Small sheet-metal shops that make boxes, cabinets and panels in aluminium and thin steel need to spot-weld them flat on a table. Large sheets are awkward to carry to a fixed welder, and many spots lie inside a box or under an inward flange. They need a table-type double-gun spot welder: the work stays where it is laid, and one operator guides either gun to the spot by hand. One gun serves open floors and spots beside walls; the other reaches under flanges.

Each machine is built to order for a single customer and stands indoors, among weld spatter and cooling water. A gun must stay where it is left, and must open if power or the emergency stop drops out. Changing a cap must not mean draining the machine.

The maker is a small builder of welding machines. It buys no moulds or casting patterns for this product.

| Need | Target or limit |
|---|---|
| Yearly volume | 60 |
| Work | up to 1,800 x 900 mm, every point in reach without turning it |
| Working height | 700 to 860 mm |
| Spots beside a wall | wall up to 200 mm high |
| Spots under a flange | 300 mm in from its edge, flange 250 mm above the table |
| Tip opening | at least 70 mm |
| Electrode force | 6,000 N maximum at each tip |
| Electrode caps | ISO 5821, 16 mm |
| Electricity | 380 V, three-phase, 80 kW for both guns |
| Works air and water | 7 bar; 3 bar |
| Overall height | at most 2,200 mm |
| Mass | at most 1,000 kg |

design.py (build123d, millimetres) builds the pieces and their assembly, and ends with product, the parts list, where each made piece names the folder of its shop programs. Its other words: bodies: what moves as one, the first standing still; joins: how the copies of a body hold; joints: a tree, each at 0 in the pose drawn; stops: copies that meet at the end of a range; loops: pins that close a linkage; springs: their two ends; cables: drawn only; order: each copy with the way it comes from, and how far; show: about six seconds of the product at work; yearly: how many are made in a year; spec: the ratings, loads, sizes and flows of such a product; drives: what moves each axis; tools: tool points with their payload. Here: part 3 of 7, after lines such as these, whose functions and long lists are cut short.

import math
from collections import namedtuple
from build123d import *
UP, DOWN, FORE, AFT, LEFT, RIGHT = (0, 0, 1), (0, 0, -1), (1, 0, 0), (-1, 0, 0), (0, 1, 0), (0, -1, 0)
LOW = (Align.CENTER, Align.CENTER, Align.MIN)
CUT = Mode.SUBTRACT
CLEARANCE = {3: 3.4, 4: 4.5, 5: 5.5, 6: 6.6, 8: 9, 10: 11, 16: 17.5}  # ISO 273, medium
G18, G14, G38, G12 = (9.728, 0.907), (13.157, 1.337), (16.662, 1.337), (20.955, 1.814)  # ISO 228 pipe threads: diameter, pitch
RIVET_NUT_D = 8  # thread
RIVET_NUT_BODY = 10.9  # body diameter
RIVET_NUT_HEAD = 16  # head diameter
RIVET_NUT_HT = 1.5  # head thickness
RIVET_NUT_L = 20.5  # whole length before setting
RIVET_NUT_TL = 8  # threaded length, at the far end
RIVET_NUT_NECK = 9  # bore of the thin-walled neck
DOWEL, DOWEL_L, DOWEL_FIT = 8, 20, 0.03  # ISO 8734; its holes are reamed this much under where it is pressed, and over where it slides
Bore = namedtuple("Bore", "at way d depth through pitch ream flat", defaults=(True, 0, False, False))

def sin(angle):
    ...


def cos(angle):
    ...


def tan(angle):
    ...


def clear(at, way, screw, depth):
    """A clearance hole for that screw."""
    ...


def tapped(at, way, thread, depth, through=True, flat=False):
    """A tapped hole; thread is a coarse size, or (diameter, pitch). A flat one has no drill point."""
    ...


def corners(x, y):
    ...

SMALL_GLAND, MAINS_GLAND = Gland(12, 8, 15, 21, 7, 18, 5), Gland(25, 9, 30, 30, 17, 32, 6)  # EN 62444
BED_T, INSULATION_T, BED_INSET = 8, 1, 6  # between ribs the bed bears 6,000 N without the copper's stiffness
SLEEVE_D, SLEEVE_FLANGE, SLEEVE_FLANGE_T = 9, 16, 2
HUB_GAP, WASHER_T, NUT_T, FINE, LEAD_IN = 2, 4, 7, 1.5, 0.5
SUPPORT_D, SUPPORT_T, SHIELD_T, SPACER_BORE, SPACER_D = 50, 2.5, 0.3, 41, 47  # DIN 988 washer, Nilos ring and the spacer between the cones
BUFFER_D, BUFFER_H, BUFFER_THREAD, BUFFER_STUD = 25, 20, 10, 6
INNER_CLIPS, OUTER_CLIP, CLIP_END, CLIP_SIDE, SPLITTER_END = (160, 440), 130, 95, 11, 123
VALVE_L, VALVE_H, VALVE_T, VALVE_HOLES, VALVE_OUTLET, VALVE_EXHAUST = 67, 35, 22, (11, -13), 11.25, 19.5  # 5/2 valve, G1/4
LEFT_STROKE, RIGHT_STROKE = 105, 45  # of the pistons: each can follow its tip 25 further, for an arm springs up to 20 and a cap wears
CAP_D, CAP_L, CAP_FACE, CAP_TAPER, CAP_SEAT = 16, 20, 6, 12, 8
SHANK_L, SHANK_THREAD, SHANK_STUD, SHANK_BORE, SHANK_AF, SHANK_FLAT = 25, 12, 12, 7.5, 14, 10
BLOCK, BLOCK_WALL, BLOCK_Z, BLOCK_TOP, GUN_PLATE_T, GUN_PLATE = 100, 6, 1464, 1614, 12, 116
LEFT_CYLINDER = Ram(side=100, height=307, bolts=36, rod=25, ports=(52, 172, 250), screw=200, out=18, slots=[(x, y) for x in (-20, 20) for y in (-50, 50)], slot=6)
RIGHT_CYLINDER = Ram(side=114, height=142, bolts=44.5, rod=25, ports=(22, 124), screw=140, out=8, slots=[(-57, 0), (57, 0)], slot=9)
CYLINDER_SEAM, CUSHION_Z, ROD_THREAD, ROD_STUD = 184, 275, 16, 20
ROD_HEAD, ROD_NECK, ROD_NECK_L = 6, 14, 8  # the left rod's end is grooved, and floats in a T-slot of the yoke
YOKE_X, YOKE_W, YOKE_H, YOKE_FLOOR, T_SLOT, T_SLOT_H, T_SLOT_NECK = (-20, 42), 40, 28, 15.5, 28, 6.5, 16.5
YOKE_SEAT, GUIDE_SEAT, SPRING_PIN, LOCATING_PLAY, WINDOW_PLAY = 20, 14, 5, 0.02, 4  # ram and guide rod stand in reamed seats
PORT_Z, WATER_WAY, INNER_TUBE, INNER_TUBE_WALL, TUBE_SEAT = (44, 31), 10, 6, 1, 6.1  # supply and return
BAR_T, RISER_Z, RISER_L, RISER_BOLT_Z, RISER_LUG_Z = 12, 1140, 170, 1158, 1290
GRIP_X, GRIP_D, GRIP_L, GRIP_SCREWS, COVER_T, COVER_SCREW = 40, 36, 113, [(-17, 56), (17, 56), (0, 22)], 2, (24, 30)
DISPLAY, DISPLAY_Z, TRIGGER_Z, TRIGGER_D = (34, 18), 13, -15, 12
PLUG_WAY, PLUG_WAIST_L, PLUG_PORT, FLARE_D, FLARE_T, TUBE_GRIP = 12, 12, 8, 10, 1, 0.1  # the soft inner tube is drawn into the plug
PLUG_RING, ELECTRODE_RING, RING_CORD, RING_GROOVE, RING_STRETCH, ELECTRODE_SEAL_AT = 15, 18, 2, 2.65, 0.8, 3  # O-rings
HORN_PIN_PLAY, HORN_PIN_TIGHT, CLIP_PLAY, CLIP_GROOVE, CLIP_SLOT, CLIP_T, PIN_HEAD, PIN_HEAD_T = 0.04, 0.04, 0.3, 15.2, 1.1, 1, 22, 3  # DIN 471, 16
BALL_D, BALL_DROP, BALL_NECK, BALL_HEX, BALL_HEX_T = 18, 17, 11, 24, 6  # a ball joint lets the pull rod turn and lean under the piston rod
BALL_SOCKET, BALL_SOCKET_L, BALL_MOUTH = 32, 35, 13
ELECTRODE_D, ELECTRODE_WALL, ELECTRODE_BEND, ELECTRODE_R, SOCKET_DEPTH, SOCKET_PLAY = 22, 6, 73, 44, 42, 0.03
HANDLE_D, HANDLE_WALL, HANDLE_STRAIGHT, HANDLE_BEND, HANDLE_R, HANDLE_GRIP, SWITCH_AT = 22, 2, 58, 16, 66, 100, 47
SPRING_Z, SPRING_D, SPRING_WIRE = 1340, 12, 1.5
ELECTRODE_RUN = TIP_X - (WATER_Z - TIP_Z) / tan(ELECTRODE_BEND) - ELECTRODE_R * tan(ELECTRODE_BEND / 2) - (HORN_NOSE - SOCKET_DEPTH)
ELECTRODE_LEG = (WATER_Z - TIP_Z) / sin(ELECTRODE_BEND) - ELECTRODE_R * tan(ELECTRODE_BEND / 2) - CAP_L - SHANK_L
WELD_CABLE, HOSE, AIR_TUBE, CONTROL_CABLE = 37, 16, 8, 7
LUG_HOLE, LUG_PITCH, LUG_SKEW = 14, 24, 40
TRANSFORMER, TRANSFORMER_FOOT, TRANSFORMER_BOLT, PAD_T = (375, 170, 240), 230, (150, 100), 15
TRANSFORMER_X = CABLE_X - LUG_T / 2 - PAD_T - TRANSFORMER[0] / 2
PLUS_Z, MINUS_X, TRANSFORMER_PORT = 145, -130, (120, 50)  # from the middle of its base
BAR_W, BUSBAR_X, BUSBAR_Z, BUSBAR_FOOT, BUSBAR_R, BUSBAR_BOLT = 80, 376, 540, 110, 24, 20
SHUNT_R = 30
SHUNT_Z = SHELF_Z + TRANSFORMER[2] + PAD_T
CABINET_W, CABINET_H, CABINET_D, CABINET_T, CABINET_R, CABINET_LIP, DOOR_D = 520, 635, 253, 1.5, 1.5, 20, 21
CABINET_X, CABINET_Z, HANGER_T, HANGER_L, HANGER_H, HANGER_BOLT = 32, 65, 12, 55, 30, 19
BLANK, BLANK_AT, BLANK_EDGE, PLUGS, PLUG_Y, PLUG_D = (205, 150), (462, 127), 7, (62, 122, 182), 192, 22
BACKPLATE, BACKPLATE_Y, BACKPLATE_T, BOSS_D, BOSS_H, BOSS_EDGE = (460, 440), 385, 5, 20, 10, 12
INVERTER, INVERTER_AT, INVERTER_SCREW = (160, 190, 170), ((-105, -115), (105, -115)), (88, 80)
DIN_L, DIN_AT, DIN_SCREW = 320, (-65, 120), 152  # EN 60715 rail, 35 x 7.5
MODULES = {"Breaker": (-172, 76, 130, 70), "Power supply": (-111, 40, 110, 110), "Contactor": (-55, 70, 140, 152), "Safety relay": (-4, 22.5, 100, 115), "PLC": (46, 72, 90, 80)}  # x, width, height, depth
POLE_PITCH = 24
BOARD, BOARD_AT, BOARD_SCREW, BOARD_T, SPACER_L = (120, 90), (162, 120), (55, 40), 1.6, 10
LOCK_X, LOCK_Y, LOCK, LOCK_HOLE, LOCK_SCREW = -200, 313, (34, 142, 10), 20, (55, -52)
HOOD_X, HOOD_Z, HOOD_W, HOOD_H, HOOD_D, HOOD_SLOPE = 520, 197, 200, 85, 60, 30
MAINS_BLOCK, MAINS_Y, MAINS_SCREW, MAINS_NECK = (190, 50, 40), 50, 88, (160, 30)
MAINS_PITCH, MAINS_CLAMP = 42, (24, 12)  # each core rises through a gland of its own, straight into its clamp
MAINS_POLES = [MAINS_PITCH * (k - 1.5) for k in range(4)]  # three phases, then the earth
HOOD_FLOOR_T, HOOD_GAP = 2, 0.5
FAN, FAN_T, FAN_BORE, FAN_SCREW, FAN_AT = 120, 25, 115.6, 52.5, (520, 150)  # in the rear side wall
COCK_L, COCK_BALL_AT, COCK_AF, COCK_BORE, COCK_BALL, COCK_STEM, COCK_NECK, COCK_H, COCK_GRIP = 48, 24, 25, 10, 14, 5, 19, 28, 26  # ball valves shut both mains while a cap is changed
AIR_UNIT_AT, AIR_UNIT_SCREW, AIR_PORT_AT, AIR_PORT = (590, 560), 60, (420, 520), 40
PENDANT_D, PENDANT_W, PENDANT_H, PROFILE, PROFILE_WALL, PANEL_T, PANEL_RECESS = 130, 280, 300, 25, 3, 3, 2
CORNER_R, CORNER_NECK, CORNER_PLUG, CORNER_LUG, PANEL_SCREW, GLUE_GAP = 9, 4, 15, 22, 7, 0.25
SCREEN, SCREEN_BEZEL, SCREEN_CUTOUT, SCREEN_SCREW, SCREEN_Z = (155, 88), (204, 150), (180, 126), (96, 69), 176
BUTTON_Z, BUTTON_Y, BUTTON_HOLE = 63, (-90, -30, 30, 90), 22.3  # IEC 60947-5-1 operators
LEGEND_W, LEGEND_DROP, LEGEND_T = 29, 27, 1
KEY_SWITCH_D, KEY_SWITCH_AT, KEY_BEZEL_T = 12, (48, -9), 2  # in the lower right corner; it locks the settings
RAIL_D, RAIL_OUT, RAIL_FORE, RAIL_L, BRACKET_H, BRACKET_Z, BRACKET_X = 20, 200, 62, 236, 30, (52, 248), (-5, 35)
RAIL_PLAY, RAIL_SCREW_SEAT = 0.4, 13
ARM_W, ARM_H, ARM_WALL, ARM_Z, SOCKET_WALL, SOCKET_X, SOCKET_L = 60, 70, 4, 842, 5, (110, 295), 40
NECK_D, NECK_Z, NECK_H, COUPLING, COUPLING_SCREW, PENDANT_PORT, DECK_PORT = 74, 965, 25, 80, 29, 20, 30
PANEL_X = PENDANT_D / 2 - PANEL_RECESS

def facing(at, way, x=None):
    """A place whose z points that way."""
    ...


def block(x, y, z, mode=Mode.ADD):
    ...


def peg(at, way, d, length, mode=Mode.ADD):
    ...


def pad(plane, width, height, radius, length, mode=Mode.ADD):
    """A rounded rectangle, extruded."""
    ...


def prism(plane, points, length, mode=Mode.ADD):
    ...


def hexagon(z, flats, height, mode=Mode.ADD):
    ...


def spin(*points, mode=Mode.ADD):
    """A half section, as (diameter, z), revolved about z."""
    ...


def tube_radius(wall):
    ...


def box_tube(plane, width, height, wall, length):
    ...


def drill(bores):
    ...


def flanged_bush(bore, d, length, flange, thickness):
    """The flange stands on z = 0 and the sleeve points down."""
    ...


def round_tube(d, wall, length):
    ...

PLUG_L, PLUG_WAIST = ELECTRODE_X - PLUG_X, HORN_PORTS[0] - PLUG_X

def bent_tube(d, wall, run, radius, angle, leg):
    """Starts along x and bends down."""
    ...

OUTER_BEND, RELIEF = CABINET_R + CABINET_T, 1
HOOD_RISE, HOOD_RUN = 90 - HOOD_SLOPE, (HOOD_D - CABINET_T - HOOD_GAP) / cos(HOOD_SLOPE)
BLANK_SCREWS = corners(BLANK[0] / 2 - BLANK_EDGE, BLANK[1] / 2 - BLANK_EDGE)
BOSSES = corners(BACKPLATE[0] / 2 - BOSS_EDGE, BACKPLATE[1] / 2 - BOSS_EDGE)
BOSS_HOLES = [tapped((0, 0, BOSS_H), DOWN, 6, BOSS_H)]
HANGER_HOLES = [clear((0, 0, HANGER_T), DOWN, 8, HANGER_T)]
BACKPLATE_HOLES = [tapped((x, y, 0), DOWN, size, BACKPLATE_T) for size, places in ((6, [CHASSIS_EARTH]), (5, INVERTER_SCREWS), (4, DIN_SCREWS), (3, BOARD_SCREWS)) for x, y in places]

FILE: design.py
def make_blanking_plate():
    with BuildPart() as plate:
        pad(Plane.XY, *BLANK, 3, CABINET_T)
        drill([clear((x, y, 0), UP, 3, CABINET_T) for x, y in BLANK_SCREWS])
    return plate.part


def make_cabinet_hanger():
    with BuildPart() as lug:
        pad(Plane((HANGER_L / 2 - HANGER_H / 2 + 2, 0, 0)), HANGER_L, HANGER_H, 4, HANGER_T)
        drill(HANGER_HOLES)
    return lug.part


def make_backplate_boss():
    with BuildPart() as boss:
        Cylinder(BOSS_D / 2, BOSS_H, align=LOW)
        drill(BOSS_HOLES)
    return boss.part


def make_backplate():
    """Its front is z = 0."""
    with BuildPart() as plate:
        pad(Plane.XY.offset(-BACKPLATE_T), *BACKPLATE, 5, BACKPLATE_T)
        drill(BACKPLATE_HOLES + [clear((x, y, 0), DOWN, 6, BACKPLATE_T) for x, y in BOSSES])
    return plate.part


def make_interface_board():
    with BuildPart() as board:
        pad(Plane.XY, *BOARD, 2, BOARD_T)
        drill([Bore((x, y, 0), UP, 3.2, BOARD_T) for x, y in corners(*BOARD_SCREW)])
    return board.part


def make_hood():
    """Front and sloping roof over the mains terminals; both sides are welded on all along."""
    inner = HOOD_H - CABINET_T * tan(HOOD_RISE / 2)
    end = (inner + HOOD_RUN * sin(HOOD_SLOPE), HOOD_GAP)
    with BuildPart() as hood:
        with BuildSketch(Plane.YZ) as section:
            Polygon((0, HOOD_D), (0, HOOD_D - CABINET_T), (inner, HOOD_D - CABINET_T), end, (end[0] + CABINET_T * cos(HOOD_SLOPE), end[1] + CABINET_T * sin(HOOD_SLOPE)), (HOOD_H, HOOD_D), align=None)
            fillet(section.vertices().sort_by_distance((HOOD_H, HOOD_D, 0))[0], OUTER_BEND)
            fillet(section.vertices().sort_by_distance((inner, HOOD_D - CABINET_T, 0))[0], CABINET_R)
        extrude(amount=HOOD_W / 2 - CABINET_T, both=True)
        drill([clear((x, MAINS_Y, HOOD_D), DOWN, 4, CABINET_T) for x in (-MAINS_SCREW, MAINS_SCREW)])
    return hood.part


def make_hood_side():
    """x runs up, and y out from the skin."""
    with BuildPart() as side:
        with BuildSketch() as outline:
            Polygon((0, 0), (HOOD_H + HOOD_D * tan(HOOD_SLOPE), 0), (HOOD_H, HOOD_D), (0, HOOD_D), align=None)
            fillet(outline.vertices().sort_by_distance((HOOD_H, HOOD_D, 0))[0], OUTER_BEND)
        extrude(amount=CABINET_T)
    return side.part


def make_hood_floor():
    """Stays on the base and carries the glands of the works' cores; y = 0 is the skin."""
    depth = HOOD_D - CABINET_T - HOOD_GAP
    with BuildPart() as floor:
        with BuildSketch() as plan:
            Rectangle(HOOD_W - 2 * (CABINET_T + HOOD_GAP), depth, align=(Align.CENTER, Align.MIN))
            fillet(plan.vertices().group_by(Axis.Y)[-1], 2)
            with Locations(*[(x, HOOD_D / 2) for x in MAINS_POLES]):
                Circle(MAINS_GLAND.thread / 2 + 0.25, mode=CUT)
        extrude(amount=HOOD_FLOOR_T)
    return floor.part


# Pendant
PANEL_W, PANEL_H = PENDANT_W - 2 * PROFILE, PENDANT_H - 2 * PROFILE
PANEL_CORNERS = [(x, PENDANT_H / 2 + y) for x, y in corners(PANEL_W / 2 - PANEL_SCREW, PANEL_H / 2 - PANEL_SCREW)]
SCREEN_SCREWS = [(x, SCREEN_Z + y) for x, y in corners(*SCREEN_SCREW)]


def through_profile(places, screw, access):
    """A screw hole in the outer wall, and a hole for its head in the inner one."""
    return [bore for x, z in places for bore in (clear((x, -PROFILE / 2, z), LEFT, screw, PROFILE_WALL), Bore((x, PROFILE / 2, z), RIGHT, access, PROFILE_WALL))]


PENDANT_FLOOR_HOLES = [*through_profile([(x, PANEL_W / 2 + z) for x, z in corners(COUPLING_SCREW, COUPLING_SCREW)], 6, 12), Bore((0, PROFILE / 2, PANEL_W / 2), RIGHT, PENDANT_PORT, PROFILE)]
PENDANT_SIDE_HOLES = through_profile([(x, z - PROFILE) for x in BRACKET_X for z in BRACKET_Z], 4, 10)
BRACKET_HOLES = [clear((RAIL_FORE, RAIL_OUT - PENDANT_W / 2 + RAIL_SCREW_SEAT, 0), RIGHT, 4, RAIL_SCREW_SEAT), Bore((RAIL_FORE, RAIL_OUT - PENDANT_W / 2, BRACKET_H / 2), DOWN, RAIL_D + RAIL_PLAY, BRACKET_H)]
RAIL_HOLES = [tapped((0, RAIL_D / 2, z - (PENDANT_H - RAIL_L) / 2), RIGHT, 4, 11, False) for z in BRACKET_Z]
PENDANT_ARM_L = SOCKET_X[1] - SOCKET_X[0] + 2 * SOCKET_L


def pendant_profile(length, holes=()):
    """It spans that length between two corners; its outer wall is the one at -y."""
    with BuildPart() as profile:
        box_tube(Plane.XY.offset(CORNER_NECK), PENDANT_D, PROFILE, PROFILE_WALL, length - 2 * CORNER_NECK)
        drill(holes)
    return profile.part


def make_pendant_roof():
    return pendant_profile(PANEL_W)


def make_pendant_floor():
    return pendant_profile(PANEL_W, PENDANT_FLOOR_HOLES)


def make_pendant_side():
    return pendant_profile(PANEL_H, PENDANT_SIDE_HOLES)


def corner_block(holes=()):
    """The inner corner is the x axis; one plug points along y and one along z. They are glued in, and both panels tie the four corners together."""
    inside, deep = PROFILE - 2 * PROFILE_WALL, PANEL_X - PANEL_T
    with BuildPart() as corner:
        block((-PENDANT_D / 2, PENDANT_D / 2), (-PROFILE, 0), (-PROFILE, 0))
        fillet(corner.edges().filter_by(Axis.X).sort_by_distance((0, -PROFILE, -PROFILE))[0], CORNER_R)
        for plane in (Plane(origin=(0, -PROFILE / 2, 0), x_dir=FORE, z_dir=UP), Plane(origin=(0, 0, -PROFILE / 2), x_dir=FORE, z_dir=LEFT)):
            pad(plane, PENDANT_D, PROFILE, 1, CORNER_NECK)
            pad(plane, PENDANT_D - 2 * (PROFILE_WALL + GLUE_GAP), inside - 2 * GLUE_GAP, tube_radius(PROFILE_WALL) - PROFILE_WALL - GLUE_GAP, CORNER_NECK + CORNER_PLUG)
            pad(plane.offset(-2), PENDANT_D - 2 * PROFILE_WALL - 6, inside - 6, 1, CORNER_NECK + CORNER_PLUG + 2, CUT)
        prism(Plane.YZ.offset(-deep), [(-1, -1), (CORNER_NECK, -1), (CORNER_NECK, 0.5), (CORNER_LUG, 0.5), (CORNER_LUG, 2), (2, CORNER_LUG), (0.5, CORNER_LUG), (0.5, CORNER_NECK), (-1, CORNER_NECK)], 2 * deep)
        for end in (-1, 1):
            peg((end * deep, PANEL_SCREW, PANEL_SCREW), (-end, 0, 0), 3.3, 13, CUT)
        drill(holes)
    return corner.part


def make_pendant_corner():
    return corner_block()


def make_key_corner():
    return corner_block([Bore((*KEY_SWITCH_AT, -PROFILE), UP, KEY_SWITCH_D + GLUE_GAP, PROFILE)])


def pendant_panel(front):
    with BuildPart() as panel:
        with BuildSketch():
            with Locations((0, PENDANT_H / 2)):
                Rectangle(PANEL_W - 1, PANEL_H - 1)
            with Locations(*PANEL_CORNERS, *(SCREEN_SCREWS if front else [])):
                Circle(CLEARANCE[4] / 2, mode=CUT)
            if front:
                with Locations((0, SCREEN_Z)):
                    RectangleRounded(*SCREEN_CUTOUT, 2, mode=CUT)
                with Locations(*[(x, BUTTON_Z) for x in BUTTON_Y]):
                    Circle(BUTTON_HOLE / 2, mode=CUT)
        extrude(amount=-PANEL_T)
    return panel.part


def make_pendant_front():
    return pendant_panel(True)


def make_pendant_back():
    return pendant_panel(False)


def make_handle_bracket():
    """Stands on the pendant's side, y = 0, and reaches forward to the handle."""
    out = RAIL_OUT - PENDANT_W / 2
    with BuildPart() as bracket:
        with BuildSketch():
            Polygon((BRACKET_X[0] - 8, 0), (BRACKET_X[1] + 8, 0), (BRACKET_X[1] + 8, 16), (RAIL_FORE + 6, out - 8), (RAIL_FORE - 8, out + 6), (BRACKET_X[0] + 12, 16), (BRACKET_X[0] - 8, 16), align=None)
            with Locations((RAIL_FORE, out)):
                Circle(RAIL_D / 2 + 4)
        extrude(amount=BRACKET_H / 2, both=True)
        peg(BRACKET_HOLES[0].at, LEFT, 10, 2, CUT)
        drill(BRACKET_HOLES)
        for x in BRACKET_X:
            peg((x, 0, 0), LEFT, 3.3, 13, CUT)
    return bracket.part


def make_pendant_handle():
    with BuildPart() as bar:
        spin((0, 0), (RAIL_D - 4, 0), (RAIL_D, 2), (RAIL_D, RAIL_L - 2), (RAIL_D - 4, RAIL_L), (0, RAIL_L))
        drill(RAIL_HOLES)
    return bar.part


def make_pendant_arm():
    with BuildPart() as arm:
        box_tube(Plane.YZ, ARM_W, ARM_H, ARM_WALL, PENDANT_ARM_L)
    return arm.part


# Bought fasteners: a screw's head bears on z = 0
SOCKET_HEADS = {4: (7, 3), 5: (8.5, 4), 6: (10, 5), 8: (13, 6), 10: (16, 8), 16: (24, 14)}  # ISO 4762: head, key
PAN_HEADS = {2.9: (5.5, 2.4), 3: (5.6, 2.4), 4: (8, 3.1), 4.2: (8, 3.5), 4.8: (9.1, 4), 5: (9.5, 3.7)}  # ISO 7045 and 7049: across, high
WASHERS = {4: (4.3, 9, 0.8), 6: (6.4, 12, 1.6), 16: (17, 30, 3)}  # ISO 7089
CONICAL = {6: (6.4, 14, 1.5), 10: (10.5, 23, 2.5)}  # DIN 6796, pressed flat: they keep the copper joints tight
STUD_L, STUD_FLANGE, RING_T, RING_BARREL = 16, 1, 1, (26.5, 0, 4.5)
EYE_Z, EYE_R, EYE_WIRE, EYE_STUD = 14, 8, 4, 6
HOOK_R, HOOK_WIRE, SLING_L, SLING_RING = 5.5, 1.5, 58, 68
HOOK_PLAY = HOOK_R - HOOK_WIRE / 2 - EYE_WIRE / 2  # from the middle of a hook to the wire that it hangs on
CLIP_Z, CLIP_TAB, SPLITTER, TOOTHED = CONTROL_CABLE / 2 + 1.1, 2, (20, 12, 10), (6.4, 11, 0.7)


def make_socket_screw(d, length):
    head, key = SOCKET_HEADS[d]
    with BuildPart() as screw:
        spin((0, -length), (d, -length), (d, 0), (head, 0), (head, 0.9 * d), (head - 0.2 * d, d), (0, d))
        hexagon(d, key, -0.55 * d, CUT)
    return screw.part


def make_pan_screw(d, length):
    head, height = PAN_HEADS[d]
    with BuildPart() as screw:
        spin((0, -length), (d, -length), (d, 0), (head, 0), (head, height), (0, height))
        fillet(screw.edges().sort_by(Axis.Z)[-1], height / 2)
        for x, y in ((d / 2, d / 10), (d / 10, d / 2)):
            block((-x, x), (-y, y), (0.4 * height, height), CUT)
    return screw.part


def make_set_screw(d, length):
    with BuildPart() as screw:
        spin((0, -length), (d - 2, -length), (d, 1 - length), (d, 0), (0, 0))
        hexagon(0, d / 2, -d / 2, CUT)
    return screw.part

def make_rivet_nut_nut():
    with BuildPart() as nut:
        Cylinder(RIVET_NUT_HEAD / 2, RIVET_NUT_HT, align=(Align.CENTER, Align.CENTER, Align.MIN))
        Cylinder(RIVET_NUT_BODY / 2, RIVET_NUT_L - RIVET_NUT_HT, align=(Align.CENTER, Align.CENTER, Align.MAX))
        chamfer(nut.faces().sort_by(Axis.Z)[0].edges(), 0.4)
        with Locations((0, 0, (RIVET_NUT_HT - RIVET_NUT_L) / 2 - 0.3)):
            with PolarLocations(RIVET_NUT_BODY / 2, 24):  # straight knurl
                Box(0.3, 0.06 * RIVET_NUT_BODY, RIVET_NUT_L - RIVET_NUT_HT - 0.6, mode=Mode.SUBTRACT)
        Cylinder(RIVET_NUT_D / 2, 3 * RIVET_NUT_L, mode=Mode.SUBTRACT)
        with Locations((0, 0, RIVET_NUT_HT - RIVET_NUT_L + RIVET_NUT_TL)):  # the neck that folds
            Cylinder(RIVET_NUT_NECK / 2, RIVET_NUT_L, align=(Align.CENTER, Align.CENTER, Align.MIN), mode=Mode.SUBTRACT)
    return nut.part


def make_earth_stud():
    with BuildPart() as stud_:
        spin((0, 0), (7.5, 0), (7.5, STUD_FLANGE), (6, STUD_FLANGE), (6, STUD_L), (0, STUD_L))
    return stud_.part


def make_ring_terminal():
    """The wire leaves along x."""
    with BuildPart() as terminal:
        Cylinder(6, RING_T, align=LOW)
        block((0, 16), (-2.5, 2.5), (0, RING_T))
        peg(RING_BARREL, AFT, 2 * RING_BARREL[2] - 0.1, 13.5)
        peg((0, 0, 0), UP, 6.4, RING_T, CUT)
    return terminal.part


def make_gland(gland):
    with BuildPart() as body:
        peg((0, 0, 0), DOWN, gland.thread, gland.stud)
        for z, height in ((0, 0.24), (0.4, 0.35)):
            hexagon(z * gland.height, gland.flats, height * gland.height)
        spin((0, 0), (gland.flats - 1, 0), (gland.flats - 1, 0.85 * gland.height), (gland.cable + 3, gland.height), (0, gland.height))
        peg((0, 0, -gland.stud), UP, gland.cable, gland.stud + gland.height, CUT)
    return body.part


def make_nut(d, flats, height):
    with BuildPart() as nut:
        hexagon(0, flats, height)
        spin((d, 0), (flats, 0), (1.2 * flats, flats / 17), (1.2 * flats, height - flats / 17), (flats, height), (d, height), mode=Mode.INTERSECT)
    return nut.part


def make_ring(bore, d, height):
    """A washer or a plain bush."""
    return round_tube(d, (d - bore) / 2, height)


def make_lock_nut(thread, d, height):
    """DIN 981."""
    with BuildPart() as nut:
        spin((thread, 0), (d - 6, 0), (d, 1.7), (d, height), (thread, height))
        with PolarLocations(d / 2, 4):
            Box(4, 5, 2 * height, mode=CUT)
    return nut.part


def make_dowel():
    with BuildPart() as dowel:
        Cylinder(DOWEL / 2, DOWEL_L, align=LOW)
        chamfer(dowel.edges().filter_by(GeomType.CIRCLE), LEAD_IN)
    return dowel.part


def make_spring_pin():
    """ISO 8752, as long as the yoke is wide; it runs down from z = 0."""
    with BuildPart() as pin_:
        spin((SPRING_PIN - 2, 0), (SPRING_PIN - 1, 0), (SPRING_PIN, -1), (SPRING_PIN, 1 - YOKE_W), (SPRING_PIN - 1, -YOKE_W), (SPRING_PIN - 2, -YOKE_W))
        block((-0.3, 0.3), (-SPRING_PIN, 0), (-YOKE_W, 0), CUT)
    return pin_.part


def make_circlip():
    with BuildPart() as clip:
        with BuildSketch():
            with Locations((0, 0.4)):
                Circle(CLIP_GROOVE / 2 + 1.8)
            with Locations((0, -CLIP_GROOVE / 2 - 1.5)):
                RectangleRounded(10, 4.4, 1.5)
                Rectangle(3.3, 8, mode=CUT)
                with GridLocations(6.6, 0, 2, 1):
                    Circle(0.85, mode=CUT)
            Circle(CLIP_GROOVE / 2, mode=CUT)
        extrude(amount=CLIP_T)
    return clip.part


def make_table_sleeve():
    return flanged_bush(6.2, SLEEVE_D, BED_T + INSULATION_T - 0.2, SLEEVE_FLANGE, SLEEVE_FLANGE_T)


def make_board_spacer():
    with BuildPart() as spacer_:
        hexagon(0, 5.5, SPACER_L)
        peg((0, 0, 0), DOWN, 3, 6)
        peg((0, 0, SPACER_L), DOWN, 3, 7, CUT)
    return spacer_.part


def loop_of_wire(z, radius, wire, way):
    with Locations(facing((0, 0, z), way)):
        Torus(radius, wire / 2)


def make_eye_screw():
    with BuildPart() as eye:
        spin((0, -EYE_STUD), (6, -EYE_STUD), (6, 0), (12, 0), (12, 2), (6, EYE_Z - EYE_R), (0, EYE_Z - EYE_R))
        loop_of_wire(EYE_Z, EYE_R, EYE_WIRE, FORE)
    return eye.part


def make_tension_spring(length):
    """The middles of its hooks lie at z = 0 and z = length."""
    with BuildPart() as spring:
        spin((SPRING_D - 2 * SPRING_WIRE, HOOK_R - 2), (SPRING_D, HOOK_R - 2), (SPRING_D, length + 2 - HOOK_R), (SPRING_D - 2 * SPRING_WIRE, length + 2 - HOOK_R))
        for z in (0, length):
            loop_of_wire(z, HOOK_R, HOOK_WIRE, LEFT)
        for z in (0, length):
            peg((0, -SPRING_D, z), LEFT, 2 * HOOK_R - HOOK_WIRE - 0.1, 2 * SPRING_D, CUT)
    return spring.part


def make_sling_ring():
    with BuildPart() as ring:
        loop_of_wire(0, SLING_RING / 2, EYE_WIRE, FORE)
    return ring.part


def make_cable_clip():
    """The cable runs along x."""
    with BuildPart() as clip:
        peg((-5, 0, CLIP_Z), FORE, 2 * CLIP_Z, 10)
        block((-5, 5), (0, CLIP_SIDE + 5), (0, CLIP_TAB))
        peg((-5, 0, CLIP_Z), FORE, CONTROL_CABLE + 0.2, 10, CUT)
        drill([clear((0, CLIP_SIDE, 0), UP, 4, CLIP_TAB)])
    return clip.part


def make_lead_splitter():
    with BuildPart() as splice:
        pad(Plane.XY, *SPLITTER[:2], 2, SPLITTER[2])
        block((-5, 5), (0, CLIP_SIDE + 5), (0, CLIP_TAB))
        drill([clear((0, CLIP_SIDE, 0), UP, 4, CLIP_TAB)])
    return splice.part


def make_handle_plug():
    bore = HANDLE_D - 2 * HANDLE_WALL + 0.4
    with BuildPart() as plug:
        spin((0, 4), (HANDLE_D - 6, 3.5), (HANDLE_D, 1.5), (HANDLE_D, 0), (bore, 0), (bore, -10), (bore - 2, -12), (bore - 4, -12), (bore - 4, 0), (0, 0))
    return plug.part


# Bought bearings, seals and buffers
BUSH_PLAY = 0.06


def raceways(bearing):
    """The rollers' lean and own taper, the height where their cones meet, and how far it is from there to their middles."""
    middle, k = (bearing.bore + bearing.outside) / 4, 2 * bearing.roller / (bearing.bore + bearing.outside)
    taper = math.degrees(math.atan(k * sin(bearing.angle) / (1 + k * cos(bearing.angle))))
    lean = bearing.angle - taper
    return lean, taper, 0.47 * bearing.width - middle / tan(lean), middle / sin(lean)


def make_bearing_cup(bearing):
    apex = raceways(bearing)[2]
    back, front = (2 * (z - apex) * tan(bearing.angle) + 0.08 for z in (0, bearing.cup))
    with BuildPart() as cup:
        spin((back, 0), (bearing.outside - 2, 0), (bearing.outside, 1), (bearing.outside, bearing.cup), (front, bearing.cup))
    return cup.part


def make_bearing_cone(bearing):
    lean, taper, apex, far = raceways(bearing)
    width, long = bearing.width, 0.64 * bearing.width
    low, high = 0.13 * width, 0.81 * width
    small, large = (2 * (z - apex) * tan(lean - taper) + 0.3 for z in (low, high))
    with BuildPart() as cone:
        spin((bearing.bore, 0), (small + 1.5, 0), (small + 1.5, low), (small, low), (large, high), (large + 4.5, high), (large + 4.5, width), (bearing.bore + 2, width), (bearing.bore, width - 1))
        with Locations(*[Rot(Z=360 * k / bearing.rollers) * Pos(0, 0, apex) * Rot(Y=lean) * Pos(0, 0, far) for k in range(bearing.rollers)]):
            Cone((far - long / 2) * tan(taper), (far + long / 2) * tan(taper), long)
    return cone.part


def make_seal(shaft, d, width):
    """Its closed side lies on z = 0."""
    with BuildPart() as seal:
        spin((shaft + 3, 0), (d - 1, 0), (d, 0.8), (d, width - 0.8), (d - 1, width), (d - 4, width), (d - 4, 0.28 * width), (shaft + 5, 0.28 * width),
             (shaft + 5, 0.95 * width), (shaft + 3.5, 0.95 * width), (shaft, 0.72 * width), (shaft + 3, 0.28 * width))
    return seal.part


def make_shield(bearing):
    """A Nilos ring: it lies on the cone's back, z = 0, and its rim runs on the cup."""
    d, drop = bearing.outside - 1, bearing.width - bearing.cup
    with BuildPart() as ring:
        spin((bearing.bore, 0), (d - 2 * SHIELD_T, 0), (d - 2 * SHIELD_T, -drop), (d, -drop), (d, SHIELD_T), (bearing.bore, SHIELD_T))
    return ring.part


def make_o_ring(bore):
    with BuildPart() as ring:
        Torus((bore + RING_CORD) / 2, RING_CORD / 2)
    return ring.part


def make_buffer():
    with BuildPart() as buffer:
        spin((0, -BUFFER_STUD), (BUFFER_THREAD, -BUFFER_STUD), (BUFFER_THREAD, 0), (BUFFER_D, 0), (BUFFER_D, BUFFER_H - 1), (BUFFER_D - 2, BUFFER_H), (0, BUFFER_H))
    return buffer.part


def make_grease_nipple():
    with BuildPart() as nipple:
        spin((0, -5.5), (6, -5.5), (6, 3), (4.5, 4.5), (4.5, 6), (6.5, 7.5), (6.5, 8.5), (4, 10.5), (0, 10.5))
        hexagon(0, 7, 3)
    return nipple.part


def make_grommet(hole, bore, sheet):
    with BuildPart() as grommet:
        spin((bore, 2), (hole + 5, 2), (hole + 5, 0), (hole, 0), (hole, -sheet), (hole + 1.5, -sheet), (hole - 1, -sheet - 2.5), (bore, -sheet - 2.5))
    return grommet.part


# Bought air and water parts: a fitting seats on z = 0
PORT_DEPTH, REED_W, REED_L, FLOW_PROBE = 6.5, 6, 25, 130
DUCT, BREATHER, RIGHT_PORT_X, ROD_FLATS = 4, 3, 24, 22
PUSH_IN_L, PUSH_ELBOW, TWIN_L, TWIN_SPREAD = 21, (23.5, 15.5), 42, 7.5
HOSE_END_L, HOSE_ELBOW = 35, (35, 12)
Chambers = namedtuple("Chambers", "bore floors stroke piston")
LEFT_CHAMBERS = Chambers(bore=80, floors=(44, 177), stroke=LEFT_STROKE, piston=14)
RIGHT_CHAMBERS = Chambers(bore=100, floors=(12, 77), stroke=RIGHT_STROKE, piston=12)
LEFT_PORTS = [tapped((-LEFT_CYLINDER.side / 2, 0, z), FORE, G14, PORT_DEPTH) for z in LEFT_CYLINDER.ports]
LEFT_VENT = tapped((0, -LEFT_CYLINDER.side / 2, CYLINDER_SEAM + 8), LEFT, G18, PORT_DEPTH)
RIGHT_PORTS = [tapped((RIGHT_PORT_X, RIGHT_CYLINDER.side / 2, z), RIGHT, G14, PORT_DEPTH) for z in RIGHT_CYLINDER.ports]
LEFT_ROOFS, RIGHT_ROOFS = ([z + c.stroke + c.piston for z in c.floors] for c in (LEFT_CHAMBERS, RIGHT_CHAMBERS))
# Each port, and the chamber ends that its duct leads to. One piston lifts a gun, both press it, and the fourth room breathes
LEFT_DUCTS = list(zip([*LEFT_PORTS, LEFT_VENT], (LEFT_CHAMBERS.floors[:1], LEFT_ROOFS[:1], LEFT_ROOFS[1:], LEFT_CHAMBERS.floors[1:])))
RIGHT_DUCTS = list(zip(RIGHT_PORTS, (RIGHT_CHAMBERS.floors, RIGHT_ROOFS[1:])))
ROD_HOLE = tapped((0, 0, 0), UP, ROD_THREAD, ROD_STUD + 3)
BALL_HOLE = tapped((0, 0, -BALL_SOCKET_L), UP, ROD_THREAD, ROD_STUD + 1)
COCK_PORT = tapped((0, 0, COCK_L), DOWN, G12, 13)
VALVE_PORTS = [*[tapped((x, VALVE_H / 2, VALVE_T / 2), RIGHT, G14, 10) for x in (VALVE_OUTLET, -VALVE_OUTLET)], tapped((0, -VALVE_H / 2, VALVE_T / 2), LEFT, G14, 10),
               *[tapped((x, -VALVE_H / 2, VALVE_T / 2), LEFT, G18, 10) for x in (VALVE_EXHAUST, -VALVE_EXHAUST)]]
REST_OUTLET, FIRED_OUTLET = VALVE_PORTS[:2]  # the first has air while the coil is dead, and lifts its gun
VALVE_GLAND = (VALVE_L / 2 + 51, VALVE_H / 2 + 14, VALVE_T / 2)
AIR_UNIT_OUT, AIR_UNIT_AXIS, AIR_UNIT_OUTLET, AIR_UNIT_SPREAD = 55, 38, 40, 10
AIR_UNIT_PORTS = [*[tapped((-AIR_UNIT_OUT, AIR_UNIT_AXIS, side * AIR_UNIT_SPREAD - AIR_UNIT_OUTLET), FORE, G14, 10) for side in (1, -1)], tapped((AIR_UNIT_OUT, AIR_UNIT_AXIS, -AIR_UNIT_OUTLET), AFT, G14, 10)]


def screw_seat(cylinder):
    return cylinder.screw - GUN_PLATE_T + 2


def cylinder_case(cylinder, chambers, ducts):
    side, height = cylinder.side, cylinder.height
    with BuildSketch() as section:
        Rectangle(side, side)
        chamfer(section.vertices(), 4)
        with Locations(*cylinder.slots):  # for reed switches
            Rectangle(cylinder.slot, cylinder.slot, mode=CUT)
    extrude(section.sketch, amount=height)
    peg((0, 0, 0), UP, cylinder.rod + 0.1, chambers.floors[1], CUT)
    for z in chambers.floors:
        peg((0, 0, z), UP, chambers.bore, chambers.stroke + chambers.piston, CUT)
    for x, y in corners(cylinder.bolts, cylinder.bolts):
        drill([clear((x, y, 0), UP, 8, height), Bore((x, y, height), DOWN, 14, height - screw_seat(cylinder))])
    for port, ends in ducts:
        x, y, z = Vector(port.at) + Vector(port.way) * port.depth
        low, high = min(z, *ends) - DUCT, max(z, *ends) + DUCT
        drill([port, Bore((x, y, low), UP, DUCT, high - low), *[Bore((x, y, end), (-x, -y, 0), DUCT - 0.5, side / 4) for end in ends]])


def make_left_cylinder():
    side = LEFT_CYLINDER.side
    with BuildPart() as case:
        cylinder_case(LEFT_CYLINDER, LEFT_CHAMBERS, LEFT_DUCTS)
        with BuildSketch(Plane.XY.offset(CYLINDER_SEAM)):
            Rectangle(side + 2, side + 2)
            Rectangle(side - 1.6, side - 1.6, mode=CUT)
        extrude(amount=0.5, both=True, mode=CUT)
        for d, length in ((12, 6), (8, 16)):  # the needle of the upper cushion
            peg((0, -side / 2, CUSHION_Z), RIGHT, d, length)
    return case.part


def make_right_cylinder():
    with BuildPart() as case:
        cylinder_case(RIGHT_CYLINDER, RIGHT_CHAMBERS, RIGHT_DUCTS)
        peg((0, RIGHT_CYLINDER.side / 2, RIGHT_ROOFS[0]), RIGHT, BREATHER, RIGHT_CYLINDER.side / 4, CUT)
    return case.part


def piston_rod(cylinder, chambers):
    """Its end is z = 0; two pistons share it."""
    lower, upper = (z + chambers.stroke + cylinder.out for z in chambers.floors)
    peg((0, 0, 0), UP, cylinder.rod, upper)
    for z in (lower, upper):
        peg((0, 0, z), UP, chambers.bore - 0.1, chambers.piston)


def make_left_piston_rod():
    with BuildPart() as rod:
        piston_rod(LEFT_CYLINDER, LEFT_CHAMBERS)
        spin((ROD_NECK, ROD_HEAD), (T_SLOT, ROD_HEAD), (T_SLOT, ROD_HEAD + ROD_NECK_L), (ROD_NECK, ROD_HEAD + ROD_NECK_L), mode=CUT)
    return rod.part


def make_right_piston_rod():
    d = RIGHT_CYLINDER.rod
    with BuildPart() as rod:
        piston_rod(RIGHT_CYLINDER, RIGHT_CHAMBERS)
        for side in (-1, 1):
            block((side * ROD_FLATS / 2, side * d), (-d, d), (0, RIGHT_CYLINDER.out - 1), CUT)
        drill([ROD_HOLE])
    return rod.part


def make_reed_switch():
    """It lies on its slot's floor, x = 0."""
    with BuildPart() as switch:
        block((-REED_W, 0), (-REED_W / 2, REED_W / 2), (0, REED_L))
    return switch.part


def make_ball_stud():
    """The ball's middle is the origin."""
    with BuildPart() as stud_:
        Sphere(BALL_D / 2)
        peg((0, 0, 0), UP, BALL_NECK, BALL_DROP)
        hexagon(BALL_DROP, BALL_HEX, -BALL_HEX_T)
        peg((0, 0, BALL_DROP), UP, ROD_THREAD, ROD_STUD)
    return stud_.part


def make_ball_socket():
    top = BALL_D / 2
    with BuildPart() as socket:
        spin((0, -BALL_SOCKET_L), (BALL_SOCKET, -BALL_SOCKET_L), (BALL_SOCKET, top - 3), (BALL_SOCKET - 6, top), (BALL_MOUTH, top), (BALL_MOUTH, 0), (0, 0))
        Sphere((BALL_D + BUSH_PLAY) / 2, mode=CUT)
        for side in (-1, 1):
            block((side * (BALL_SOCKET - 5) / 2, side * BALL_SOCKET), (-BALL_SOCKET, BALL_SOCKET), (-BALL_SOCKET_L, 12 - BALL_SOCKET_L), CUT)
        drill([BALL_HOLE])
    return socket.part


def make_inner_tube():
    """Its flare lies on the plug, x = 0, and it ends in the cap."""
    with BuildPart() as tube:
        bent_tube(INNER_TUBE, INNER_TUBE_WALL, PLUG_L + ELECTRODE_RUN, ELECTRODE_R, ELECTRODE_BEND, ELECTRODE_LEG + SHANK_L + CAP_SEAT - 3)
        with BuildSketch(Plane.YZ):
            Circle(FLARE_D / 2)
            Circle(INNER_TUBE / 2 - INNER_TUBE_WALL, mode=CUT)
        extrude(amount=-FLARE_T)
    return tube.part


def make_valve_body():
    with BuildPart() as body:
        pad(Plane.YZ.offset(-VALVE_L / 2).shift_origin((-VALVE_L / 2, 0, VALVE_T / 2)), VALVE_H, VALVE_T, 1, VALVE_L)
        drill(VALVE_PORTS + [Bore((end * VALVE_HOLES[0], VALVE_HOLES[1], 0), UP, 4.3, VALVE_T) for end in (-1, 1)])
    return body.part


def make_valve_coil():
    start, top = VALVE_L / 2, VALVE_H / 2 - 1
    with BuildPart() as coil:
        block((start, start + 14), (-top, top), (0.5, VALVE_T - 0.5))
        block((start + 14, start + 43), (top - 29, top + 26), (1, VALVE_T - 1))
        chamfer(coil.edges().filter_by(Axis.Z).group_by(Axis.X)[-1], 2)
        peg(VALVE_GLAND, AFT, 15, 10)
        peg((start + 43, top - 14.5, VALVE_T / 2), FORE, 15, 4)
    return coil.part


def fitting_stud(thread, length, flats, height):
    peg((0, 0, 0), DOWN, thread[0], length)
    hexagon(0, flats, height)


def make_push_in():
    with BuildPart() as fitting:
        fitting_stud(G14, 6, 16, 5.5)
        spin((0, 0), (14, 0), (14, PUSH_IN_L - 2.5), (11, PUSH_IN_L - 2.5), (11, PUSH_IN_L - 1), (13, PUSH_IN_L - 1), (13, PUSH_IN_L), (0, PUSH_IN_L))
        peg((0, 0, -6), UP, 6, PUSH_IN_L + 6, CUT)
    return fitting.part


def make_push_in_twin():
    with BuildPart() as fitting:
        fitting_stud(G14, 6, 16, 5.5)
        peg((0, 0, 0), UP, 14, 22)
        with BuildSketch(Plane.XY.offset(18)):
            SlotCenterToCenter(2 * TWIN_SPREAD, 14, rotation=90)
        extrude(amount=TWIN_L - 21)
        for y in (-TWIN_SPREAD, TWIN_SPREAD):
            peg((0, y, TWIN_L), DOWN, 12, 4)
            peg((0, y, TWIN_L), DOWN, 6, 15, CUT)
    return fitting.part


def make_push_in_elbow():
    """With a throttle screw; the tube leaves along x."""
    reach, z = PUSH_ELBOW
    with BuildPart() as fitting:
        fitting_stud(G14, 6, 16, 5.5)
        spin((0, 0), (15, 0), (15, z + 8), (6, z + 8), (6, z + 13), (11, z + 13), (11, z + 18), (0, z + 18))
        peg((0, 0, z), FORE, 14, reach)
        peg((reach, 0, z), AFT, 6, 12, CUT)
    return fitting.part


def make_silencer():
    with BuildPart() as silencer:
        fitting_stud(G18, 6, 12, 4)
        spin((0, 0), (10, 0), (10, 5), (7, 22), (0, 22))
    return silencer.part


def make_exhaust_throttle():
    with BuildPart() as throttle:
        fitting_stud(G18, 6, 12, 4)
        spin((0, 0), (11, 0), (11, 16), (4, 16), (4, 26), (0, 26))
        hexagon(16, 7, 2.5)
    return throttle.part


def make_hose_end():
    """G1/4, with the ferrule that grips the hose."""
    with BuildPart() as fitting:
        fitting_stud(G14, 9, 17, 7)
        spin((0, 0), (12, 0), (12, 9), (HOSE + 2, 9), (HOSE + 2, HOSE_END_L), (0, HOSE_END_L))
        peg((0, 0, -9), UP, 7, HOSE_END_L + 9, CUT)
    return fitting.part


def make_hose_elbow():
    """G1/8; the hose leaves along x."""
    reach, z = HOSE_ELBOW
    with BuildPart() as fitting:
        fitting_stud(G18, 7, 14, z + 7)
        peg((0, 0, z), FORE, 11, reach)
        peg((reach, 0, z), AFT, HOSE + 2, reach - 12)
        peg((0, 0, -7), UP, 5, z + 9, CUT)
        peg((0, 0, z), FORE, 6, reach, CUT)
    return fitting.part


def make_hose_tail():
    with BuildPart() as tail:
        fitting_stud(G12, 12, 24, 14)
        spin((0, 0), (17, 0), *[p for z in (24, 34, 44) for p in ((17, z), (20, z), (17.5, z + 8))], (0, 52))
        peg((0, 0, -12), UP, 13, 64, CUT)
    return tail.part


def make_water_valve():
    """Its stem points along x."""
    with BuildPart() as body:
        fitting_stud(G12, 12, COCK_AF, 8)
        peg((0, 0, 0), UP, COCK_AF - 1, COCK_L)
        hexagon(COCK_L, COCK_AF, -COCK_PORT.depth)
        peg((0, 0, COCK_BALL_AT), FORE, 2 * COCK_STEM, COCK_NECK)
        drill([COCK_PORT, Bore((0, 0, -12), UP, COCK_BORE, COCK_L), Bore((0, 0, COCK_BALL_AT), FORE, COCK_STEM + 0.2, COCK_NECK)])
        with Locations((0, 0, COCK_BALL_AT)):
            Sphere(COCK_BALL / 2 + 0.15, mode=CUT)
    return body.part


def make_water_valve_handle():
    """With its ball, whose middle is the origin; it is open."""
    with BuildPart() as handle:
        Sphere(COCK_BALL / 2)
        peg((0, 0, 0), FORE, COCK_STEM, COCK_H)
        peg((COCK_H, 0, 0), AFT, 2 * COCK_STEM, COCK_H - COCK_NECK - 0.3)
        pad(Plane.YZ.offset(COCK_NECK + 0.3), 6, COCK_GRIP, 2.5, COCK_H - COCK_NECK - 0.3)
        peg((0, 0, -COCK_BALL), UP, COCK_BORE, 2 * COCK_BALL, CUT)
    return handle.part


def make_air_plug():
    with BuildPart() as plug:
        fitting_stud(G14, 8, 14, 6)
        spin((0, 0), (12, 0), (12, 14), (9, 15), (9, 18), (12, 19), (12, 22), (10, 28), (0, 28))
        peg((0, 0, -8), UP, 7, 36, CUT)
    return plug.part


def make_screw_plug():
    with BuildPart() as plug:
        spin((0, -12), (G38[0], -12), (G38[0], 0), (22, 0), (22, 3), (0, 3))
        hexagon(3, 8, -7, CUT)
    return plug.part


def make_flow_switch():
    """Its probe reaches down the manifold to where the water leaves."""
    with BuildPart() as switch:
        fitting_stud(G38, 12, 22, 10)
        peg((0, 0, -12), DOWN, 7, FLOW_PROBE)
        spin((0, 0), (20, 0), (20, 14), (30, 14), (30, 50), (12, 52), (12, 60), (0, 60))
    return switch.part


def make_air_unit():
    """Filter, pressure switch, and a regulator and gauge for each gun, on a bracket; the wall is y = 0."""
    z, y = -AIR_UNIT_OUTLET, AIR_UNIT_AXIS
    with BuildPart() as unit:
        block((-AIR_UNIT_SCREW - 10, AIR_UNIT_SCREW + 10), (0, 3), (-12, 12))
        block((-20, 20), (0, y), (z - 15, 0))
        pad(Plane((0, y, z - 22)), 2 * AIR_UNIT_OUT, 50, 6, 44)
        for x, top in ((29, 110), (-29, 50)):
            peg((x, y, z), DOWN, 42, 85)
            peg((x, y, z), DOWN, 12, 100)
            peg((x, y, z), UP, 34, top)
            peg((x, y, z), LEFT, 40, 45)
        drill(AIR_UNIT_PORTS + [clear((x, 0, 0), LEFT, 6, 3) for x in (-AIR_UNIT_SCREW, AIR_UNIT_SCREW)])
    return unit.part


def make_electrode_cap():
    """ISO 5821; its face is z = 0."""
    floor = CAP_L - CAP_SEAT - 2.5
    with BuildPart() as cap:
        spin((0, 0), (CAP_FACE, 0), (CAP_D, 7), (CAP_D, CAP_L), (CAP_TAPER, CAP_L), (CAP_TAPER - (CAP_L - floor) / 10, floor), (0, floor - 1.5))
    return cap.part


# Bought electrical parts
PLUS_HOLES = [tapped((PAD_T, 0, z), AFT, 10, PAD_T) for z in (-LUG_PITCH / 2, LUG_PITCH / 2)]
MINUS_HOLES = [tapped((x, y, PAD_T), DOWN, 10, PAD_T) for x, y in corners(BUSBAR_BOLT, BUSBAR_BOLT)]
TRANSFORMER_PORTS = [tapped((TRANSFORMER_PORT[0], y, TRANSFORMER[2]), DOWN, G18, 10) for y in (TRANSFORMER_PORT[1], -TRANSFORMER_PORT[1])]
TRANSFORMER_FOOT_T, PRIMARY_X, PRIMARY_Z = 10, -TRANSFORMER[0] / 2 - 35, 165
SHUNT_REACH, SHUNT_RISE = BUSBAR_X - BAR_T / 2 - TRANSFORMER_X - MINUS_X, BUSBAR_Z + 2 * BUSBAR_BOLT - SHUNT_Z
SHUNT_HOLES = [*[clear((x, y, BAR_T), DOWN, 10, BAR_T) for x, y in corners(BUSBAR_BOLT, BUSBAR_BOLT)],
               *[clear((SHUNT_REACH - BAR_T, y, SHUNT_RISE + z), FORE, 10, BAR_T) for y, z in corners(BUSBAR_BOLT, BUSBAR_BOLT)]]
MAINS_HOLES = [bore for x in (-MAINS_SCREW, MAINS_SCREW) for bore in (tapped((x, 0, 0), UP, 5, 12), tapped((x, 0, HOOD_D - CABINET_T), DOWN, 4, 10))]
DIN_W, DIN_H, INVERTER_FLANGE, BEZEL_T = 35, 7.5, 3, 7
SCREEN_HOLES = [tapped((x, y, 0), UP, 4, BEZEL_T - 1) for x, y in corners(*SCREEN_SCREW)]
OPERATOR_D, OPERATOR_STUD, CONTACT_DEPTH, SCREEN_DEPTH = 22, 14, 45, 36
CAM_Z, CAM_T, CAM_L, CAM_SQUARE = -DOOR_D - CABINET_T, 3, 52, 8
LOCK_HOLES = [tapped((0, y, 0), UP, 5, 8) for y in LOCK_SCREW]
CAM_HOLE = tapped((0, 0, CAM_Z - CAM_T + 0.2), UP, 5, 12)


def make_transformer():
    length, width, height = TRANSFORMER
    with BuildPart() as case:
        pad(Plane.XY, length, width, 10, height)
        pad(Plane.XY, length - 30, TRANSFORMER_FOOT, 8, TRANSFORMER_FOOT_T)
        block((PRIMARY_X, 0), (-50, 50), (PRIMARY_Z - 45, PRIMARY_Z + 45))
        drill(TRANSFORMER_PORTS + [clear((x, y, 0), UP, 8, TRANSFORMER_FOOT_T) for x, y in corners(*TRANSFORMER_BOLT)])
    return case.part


def make_plus_pad():
    with BuildPart() as terminal:
        block((0, PAD_T), (-30, 30), (-30, 30))
        drill(PLUS_HOLES)
    return terminal.part


def make_minus_pad():
    with BuildPart() as terminal:
        Box(BAR_W, BAR_W, PAD_T, align=LOW)
        drill(MINUS_HOLES)
    return terminal.part


def make_shunt():
    top = SHUNT_RISE + 2 * BUSBAR_BOLT
    with BuildPart() as shunt:
        with BuildSketch(Plane.XZ) as side:
            Polygon((-BAR_W / 2, 0), (SHUNT_REACH, 0), (SHUNT_REACH, top), (SHUNT_REACH - BAR_T, top), (SHUNT_REACH - BAR_T, BAR_T), (-BAR_W / 2, BAR_T), align=None)
            fillet(side.vertices().sort_by_distance((SHUNT_REACH, 0, 0))[0], SHUNT_R)
            fillet(side.vertices().sort_by_distance((SHUNT_REACH - BAR_T, BAR_T, 0))[0], SHUNT_R - BAR_T)
        extrude(amount=BAR_W / 2, both=True)
        drill(SHUNT_HOLES)
    return shunt.part


def make_mains_block():
    width, height, depth = MAINS_BLOCK
    with BuildPart() as terminal:
        pad(Plane.XY, width, height, 3, depth)
        pad(Plane.XY.offset(-20), *MAINS_NECK, 3, 20)
        for x in (-MAINS_SCREW, MAINS_SCREW):
            peg((x, 0, 0), UP, 12, HOOD_D - CABINET_T)
        for x in MAINS_POLES:
            block((x - MAINS_PITCH / 2 + 4, x + MAINS_PITCH / 2 - 4), (-height / 2, height / 4), (depth / 2, depth), CUT)
            block((x - MAINS_CLAMP[0] / 2, x + MAINS_CLAMP[0] / 2), (-MAINS_CLAMP[1], 0), (depth / 2, depth - 2))
        drill(MAINS_HOLES)
    return terminal.part


def make_inverter():
    width, height, depth = INVERTER
    with BuildPart() as inverter:
        pad(Plane.XY, width, height, 3, depth)
        pad(Plane.XY, 2 * INVERTER_SCREW[0] + 16, height, 3, INVERTER_FLANGE)
        with Locations((0, 0, depth)):
            with GridLocations(0, 14, 1, 8):
                Box(width - 40, 6, 4, mode=CUT)
        drill([clear((x, y, 0), UP, 5, INVERTER_FLANGE) for x, y in corners(*INVERTER_SCREW)])
    return inverter.part


def make_fan_frame():
    """It blows through the wall z = 0."""
    with BuildPart() as frame:
        pad(Plane.XY, FAN, FAN, 6, FAN_T)
        peg((0, 0, 0), UP, FAN_BORE, FAN_T, CUT)
        with PolarLocations(0, 2, 45, 180):
            Box(FAN_BORE + 2, 5, 3.4, align=LOW)
        peg((0, 0, 0), UP, 42, 3.4)
        peg((0, 0, 0), UP, 8, 15)
        drill([Bore((x, y, 0), UP, 4.3, FAN_T) for x, y in corners(FAN_SCREW, FAN_SCREW)])
    return frame.part


def make_fan_rotor():
    with BuildPart() as rotor:
        peg((0, 0, 4), UP, 42, FAN_T - 5)
        with Locations(*[Rot(Z=360 * k / 7) * Pos(36, 0, 14) * Rot(X=35) for k in range(7)]):
            Box(39, 22, 1.5)
        peg((0, 0, 4), UP, 8.1, 11, CUT)
    return rotor.part


def make_din_rail():
    half = [(DIN_W / 2 - 4, 0), (DIN_W / 2 - 4, DIN_H - 1), (DIN_W / 2, DIN_H - 1), (DIN_W / 2, DIN_H), (DIN_W / 2 - 5, DIN_H), (DIN_W / 2 - 5, 1)]
    with BuildPart() as rail_:
        prism(Plane.YZ.offset(-DIN_L / 2), [*half, *[(-y, z) for y, z in reversed(half)]], DIN_L)
        drill([clear((x, 0, 0), UP, 4, 1) for x in (-DIN_SCREW, DIN_SCREW)])
    return rail_.part


def make_module(name):
    """It clips over the rail, whose foot is z = 0."""
    _, width, height, depth = MODULES[name]
    with BuildPart() as module:
        block((-width / 2, width / 2), (-height / 2, height / 2), (3, depth - 14))
        block((-width / 2, width / 2), (-22.5, 22.5), (3, depth))
        block((-width / 2, width / 2), (-DIN_W / 2, DIN_W / 2), (3, DIN_H), CUT)
        for side in (-1, 1):
            block((-width / 2, width / 2), (side * (DIN_W / 2 - 0.5), side * DIN_W / 2), (3, DIN_H - 1))
        with Locations((0, 0, depth - 14)):
            with GridLocations(min(POLE_PITCH, width / 3), height - 20, 3, 2):
                Cylinder(min(3.5, width / 9), 12, mode=CUT)
    return module.part


def make_screen():
    with BuildPart() as case:
        pad(Plane.XY, *SCREEN_BEZEL, 4, BEZEL_T)
        chamfer(case.edges().group_by(Axis.Z)[-1], 1.5)
        pad(Plane.XY.offset(-SCREEN_DEPTH), SCREEN_CUTOUT[0] - 2, SCREEN_CUTOUT[1] - 2, 4, SCREEN_DEPTH)
        block((-SCREEN[0] / 2, SCREEN[0] / 2), (-SCREEN[1] / 2, SCREEN[1] / 2), (BEZEL_T - 3, BEZEL_T), CUT)
        drill(SCREEN_HOLES)
    return case.part


def make_screen_glass():
    with BuildPart() as glass:
        block((-SCREEN[0] / 2, SCREEN[0] / 2), (-SCREEN[1] / 2, SCREEN[1] / 2), (BEZEL_T - 3, BEZEL_T - 1.5))
    return glass.part


def operator(*head):
    spin((0, -OPERATOR_STUD), (OPERATOR_D, -OPERATOR_STUD), (OPERATOR_D, 0), (29, 0), (29, 8), (27, 10), *head)


def make_lamp():
    with BuildPart() as lamp:
        operator((26, 16), (20, 19), (0, 20))
    return lamp.part


def make_button():
    with BuildPart() as button:
        operator((23, 10), (23, 13), (0, 13))
    return button.part


def make_selector():
    with BuildPart() as selector:
        operator((23, 10), (23, 13), (0, 13))
        pad(Plane.XY.rotated((0, 0, 45)).offset(13), 7, 22, 3, 13)
    return selector.part


def make_stop_button():
    with BuildPart() as button:
        operator((20, 10), (20, 20), (40, 22), (40, 29), (32, 34), (0, 36))
    return button.part


def make_legend_plate():
    with BuildPart() as plate:
        with BuildSketch():
            Circle(LEGEND_W / 2)
            Rectangle(LEGEND_W, LEGEND_DROP, align=(Align.CENTER, Align.MAX))
            Circle(BUTTON_HOLE / 2, mode=CUT)
        extrude(amount=LEGEND_T)
    return plate.part


def make_key_switch():
    with BuildPart() as switch:
        spin((0, 2 - PROFILE), (KEY_SWITCH_D, 2 - PROFILE), (KEY_SWITCH_D, 0), (KEY_SWITCH_D + 2, 0), (KEY_SWITCH_D + 1, KEY_BEZEL_T), (0, KEY_BEZEL_T))
    return switch.part


def make_contact_block():
    """With the nut that holds an operator; the panel's back is z = 0."""
    with BuildPart() as contact:
        pad(Plane.XY.offset(-CONTACT_DEPTH), 30, 38, 3, CONTACT_DEPTH - 14)
        peg((0, 0, 0), DOWN, 30, 14)
        peg((0, 0, 0), DOWN, OPERATOR_D, 13, CUT)
    return contact.part


def make_display():
    with BuildPart() as display:
        pad(Plane.XY, DISPLAY[0] + 4, DISPLAY[1] + 4, 1, 2)
        block((-DISPLAY[0] / 2, DISPLAY[0] / 2), (-DISPLAY[1] / 2, DISPLAY[1] / 2), (-18, 0))
        for side in (-1, 1):
            prism(Plane.XZ.offset(-4), [(side * DISPLAY[0] / 2, -COVER_T), (side * (DISPLAY[0] / 2 + 0.5), -COVER_T), (side * DISPLAY[0] / 2, -COVER_T - 5)], 8)
    return display.part


def make_trigger():
    with BuildPart() as button:
        spin((0, -20), (TRIGGER_D - 2, -20), (TRIGGER_D - 2, -12), (TRIGGER_D, -12), (TRIGGER_D, 0), (15, 0), (14, 2), (9, 2), (9, 4), (0, 4))
    return button.part


def make_handle_switch():
    """Its strap goes round the x axis."""
    with BuildPart() as switch:
        peg((-9, 0, 0), FORE, HANDLE_D + 6, 18)
        pad(Plane.XY, 18, 22, 3, 30)
        peg((0, 0, 30), UP, 12, 4)
        peg((-9, 0, 0), FORE, HANDLE_D, 18, CUT)
    return switch.part
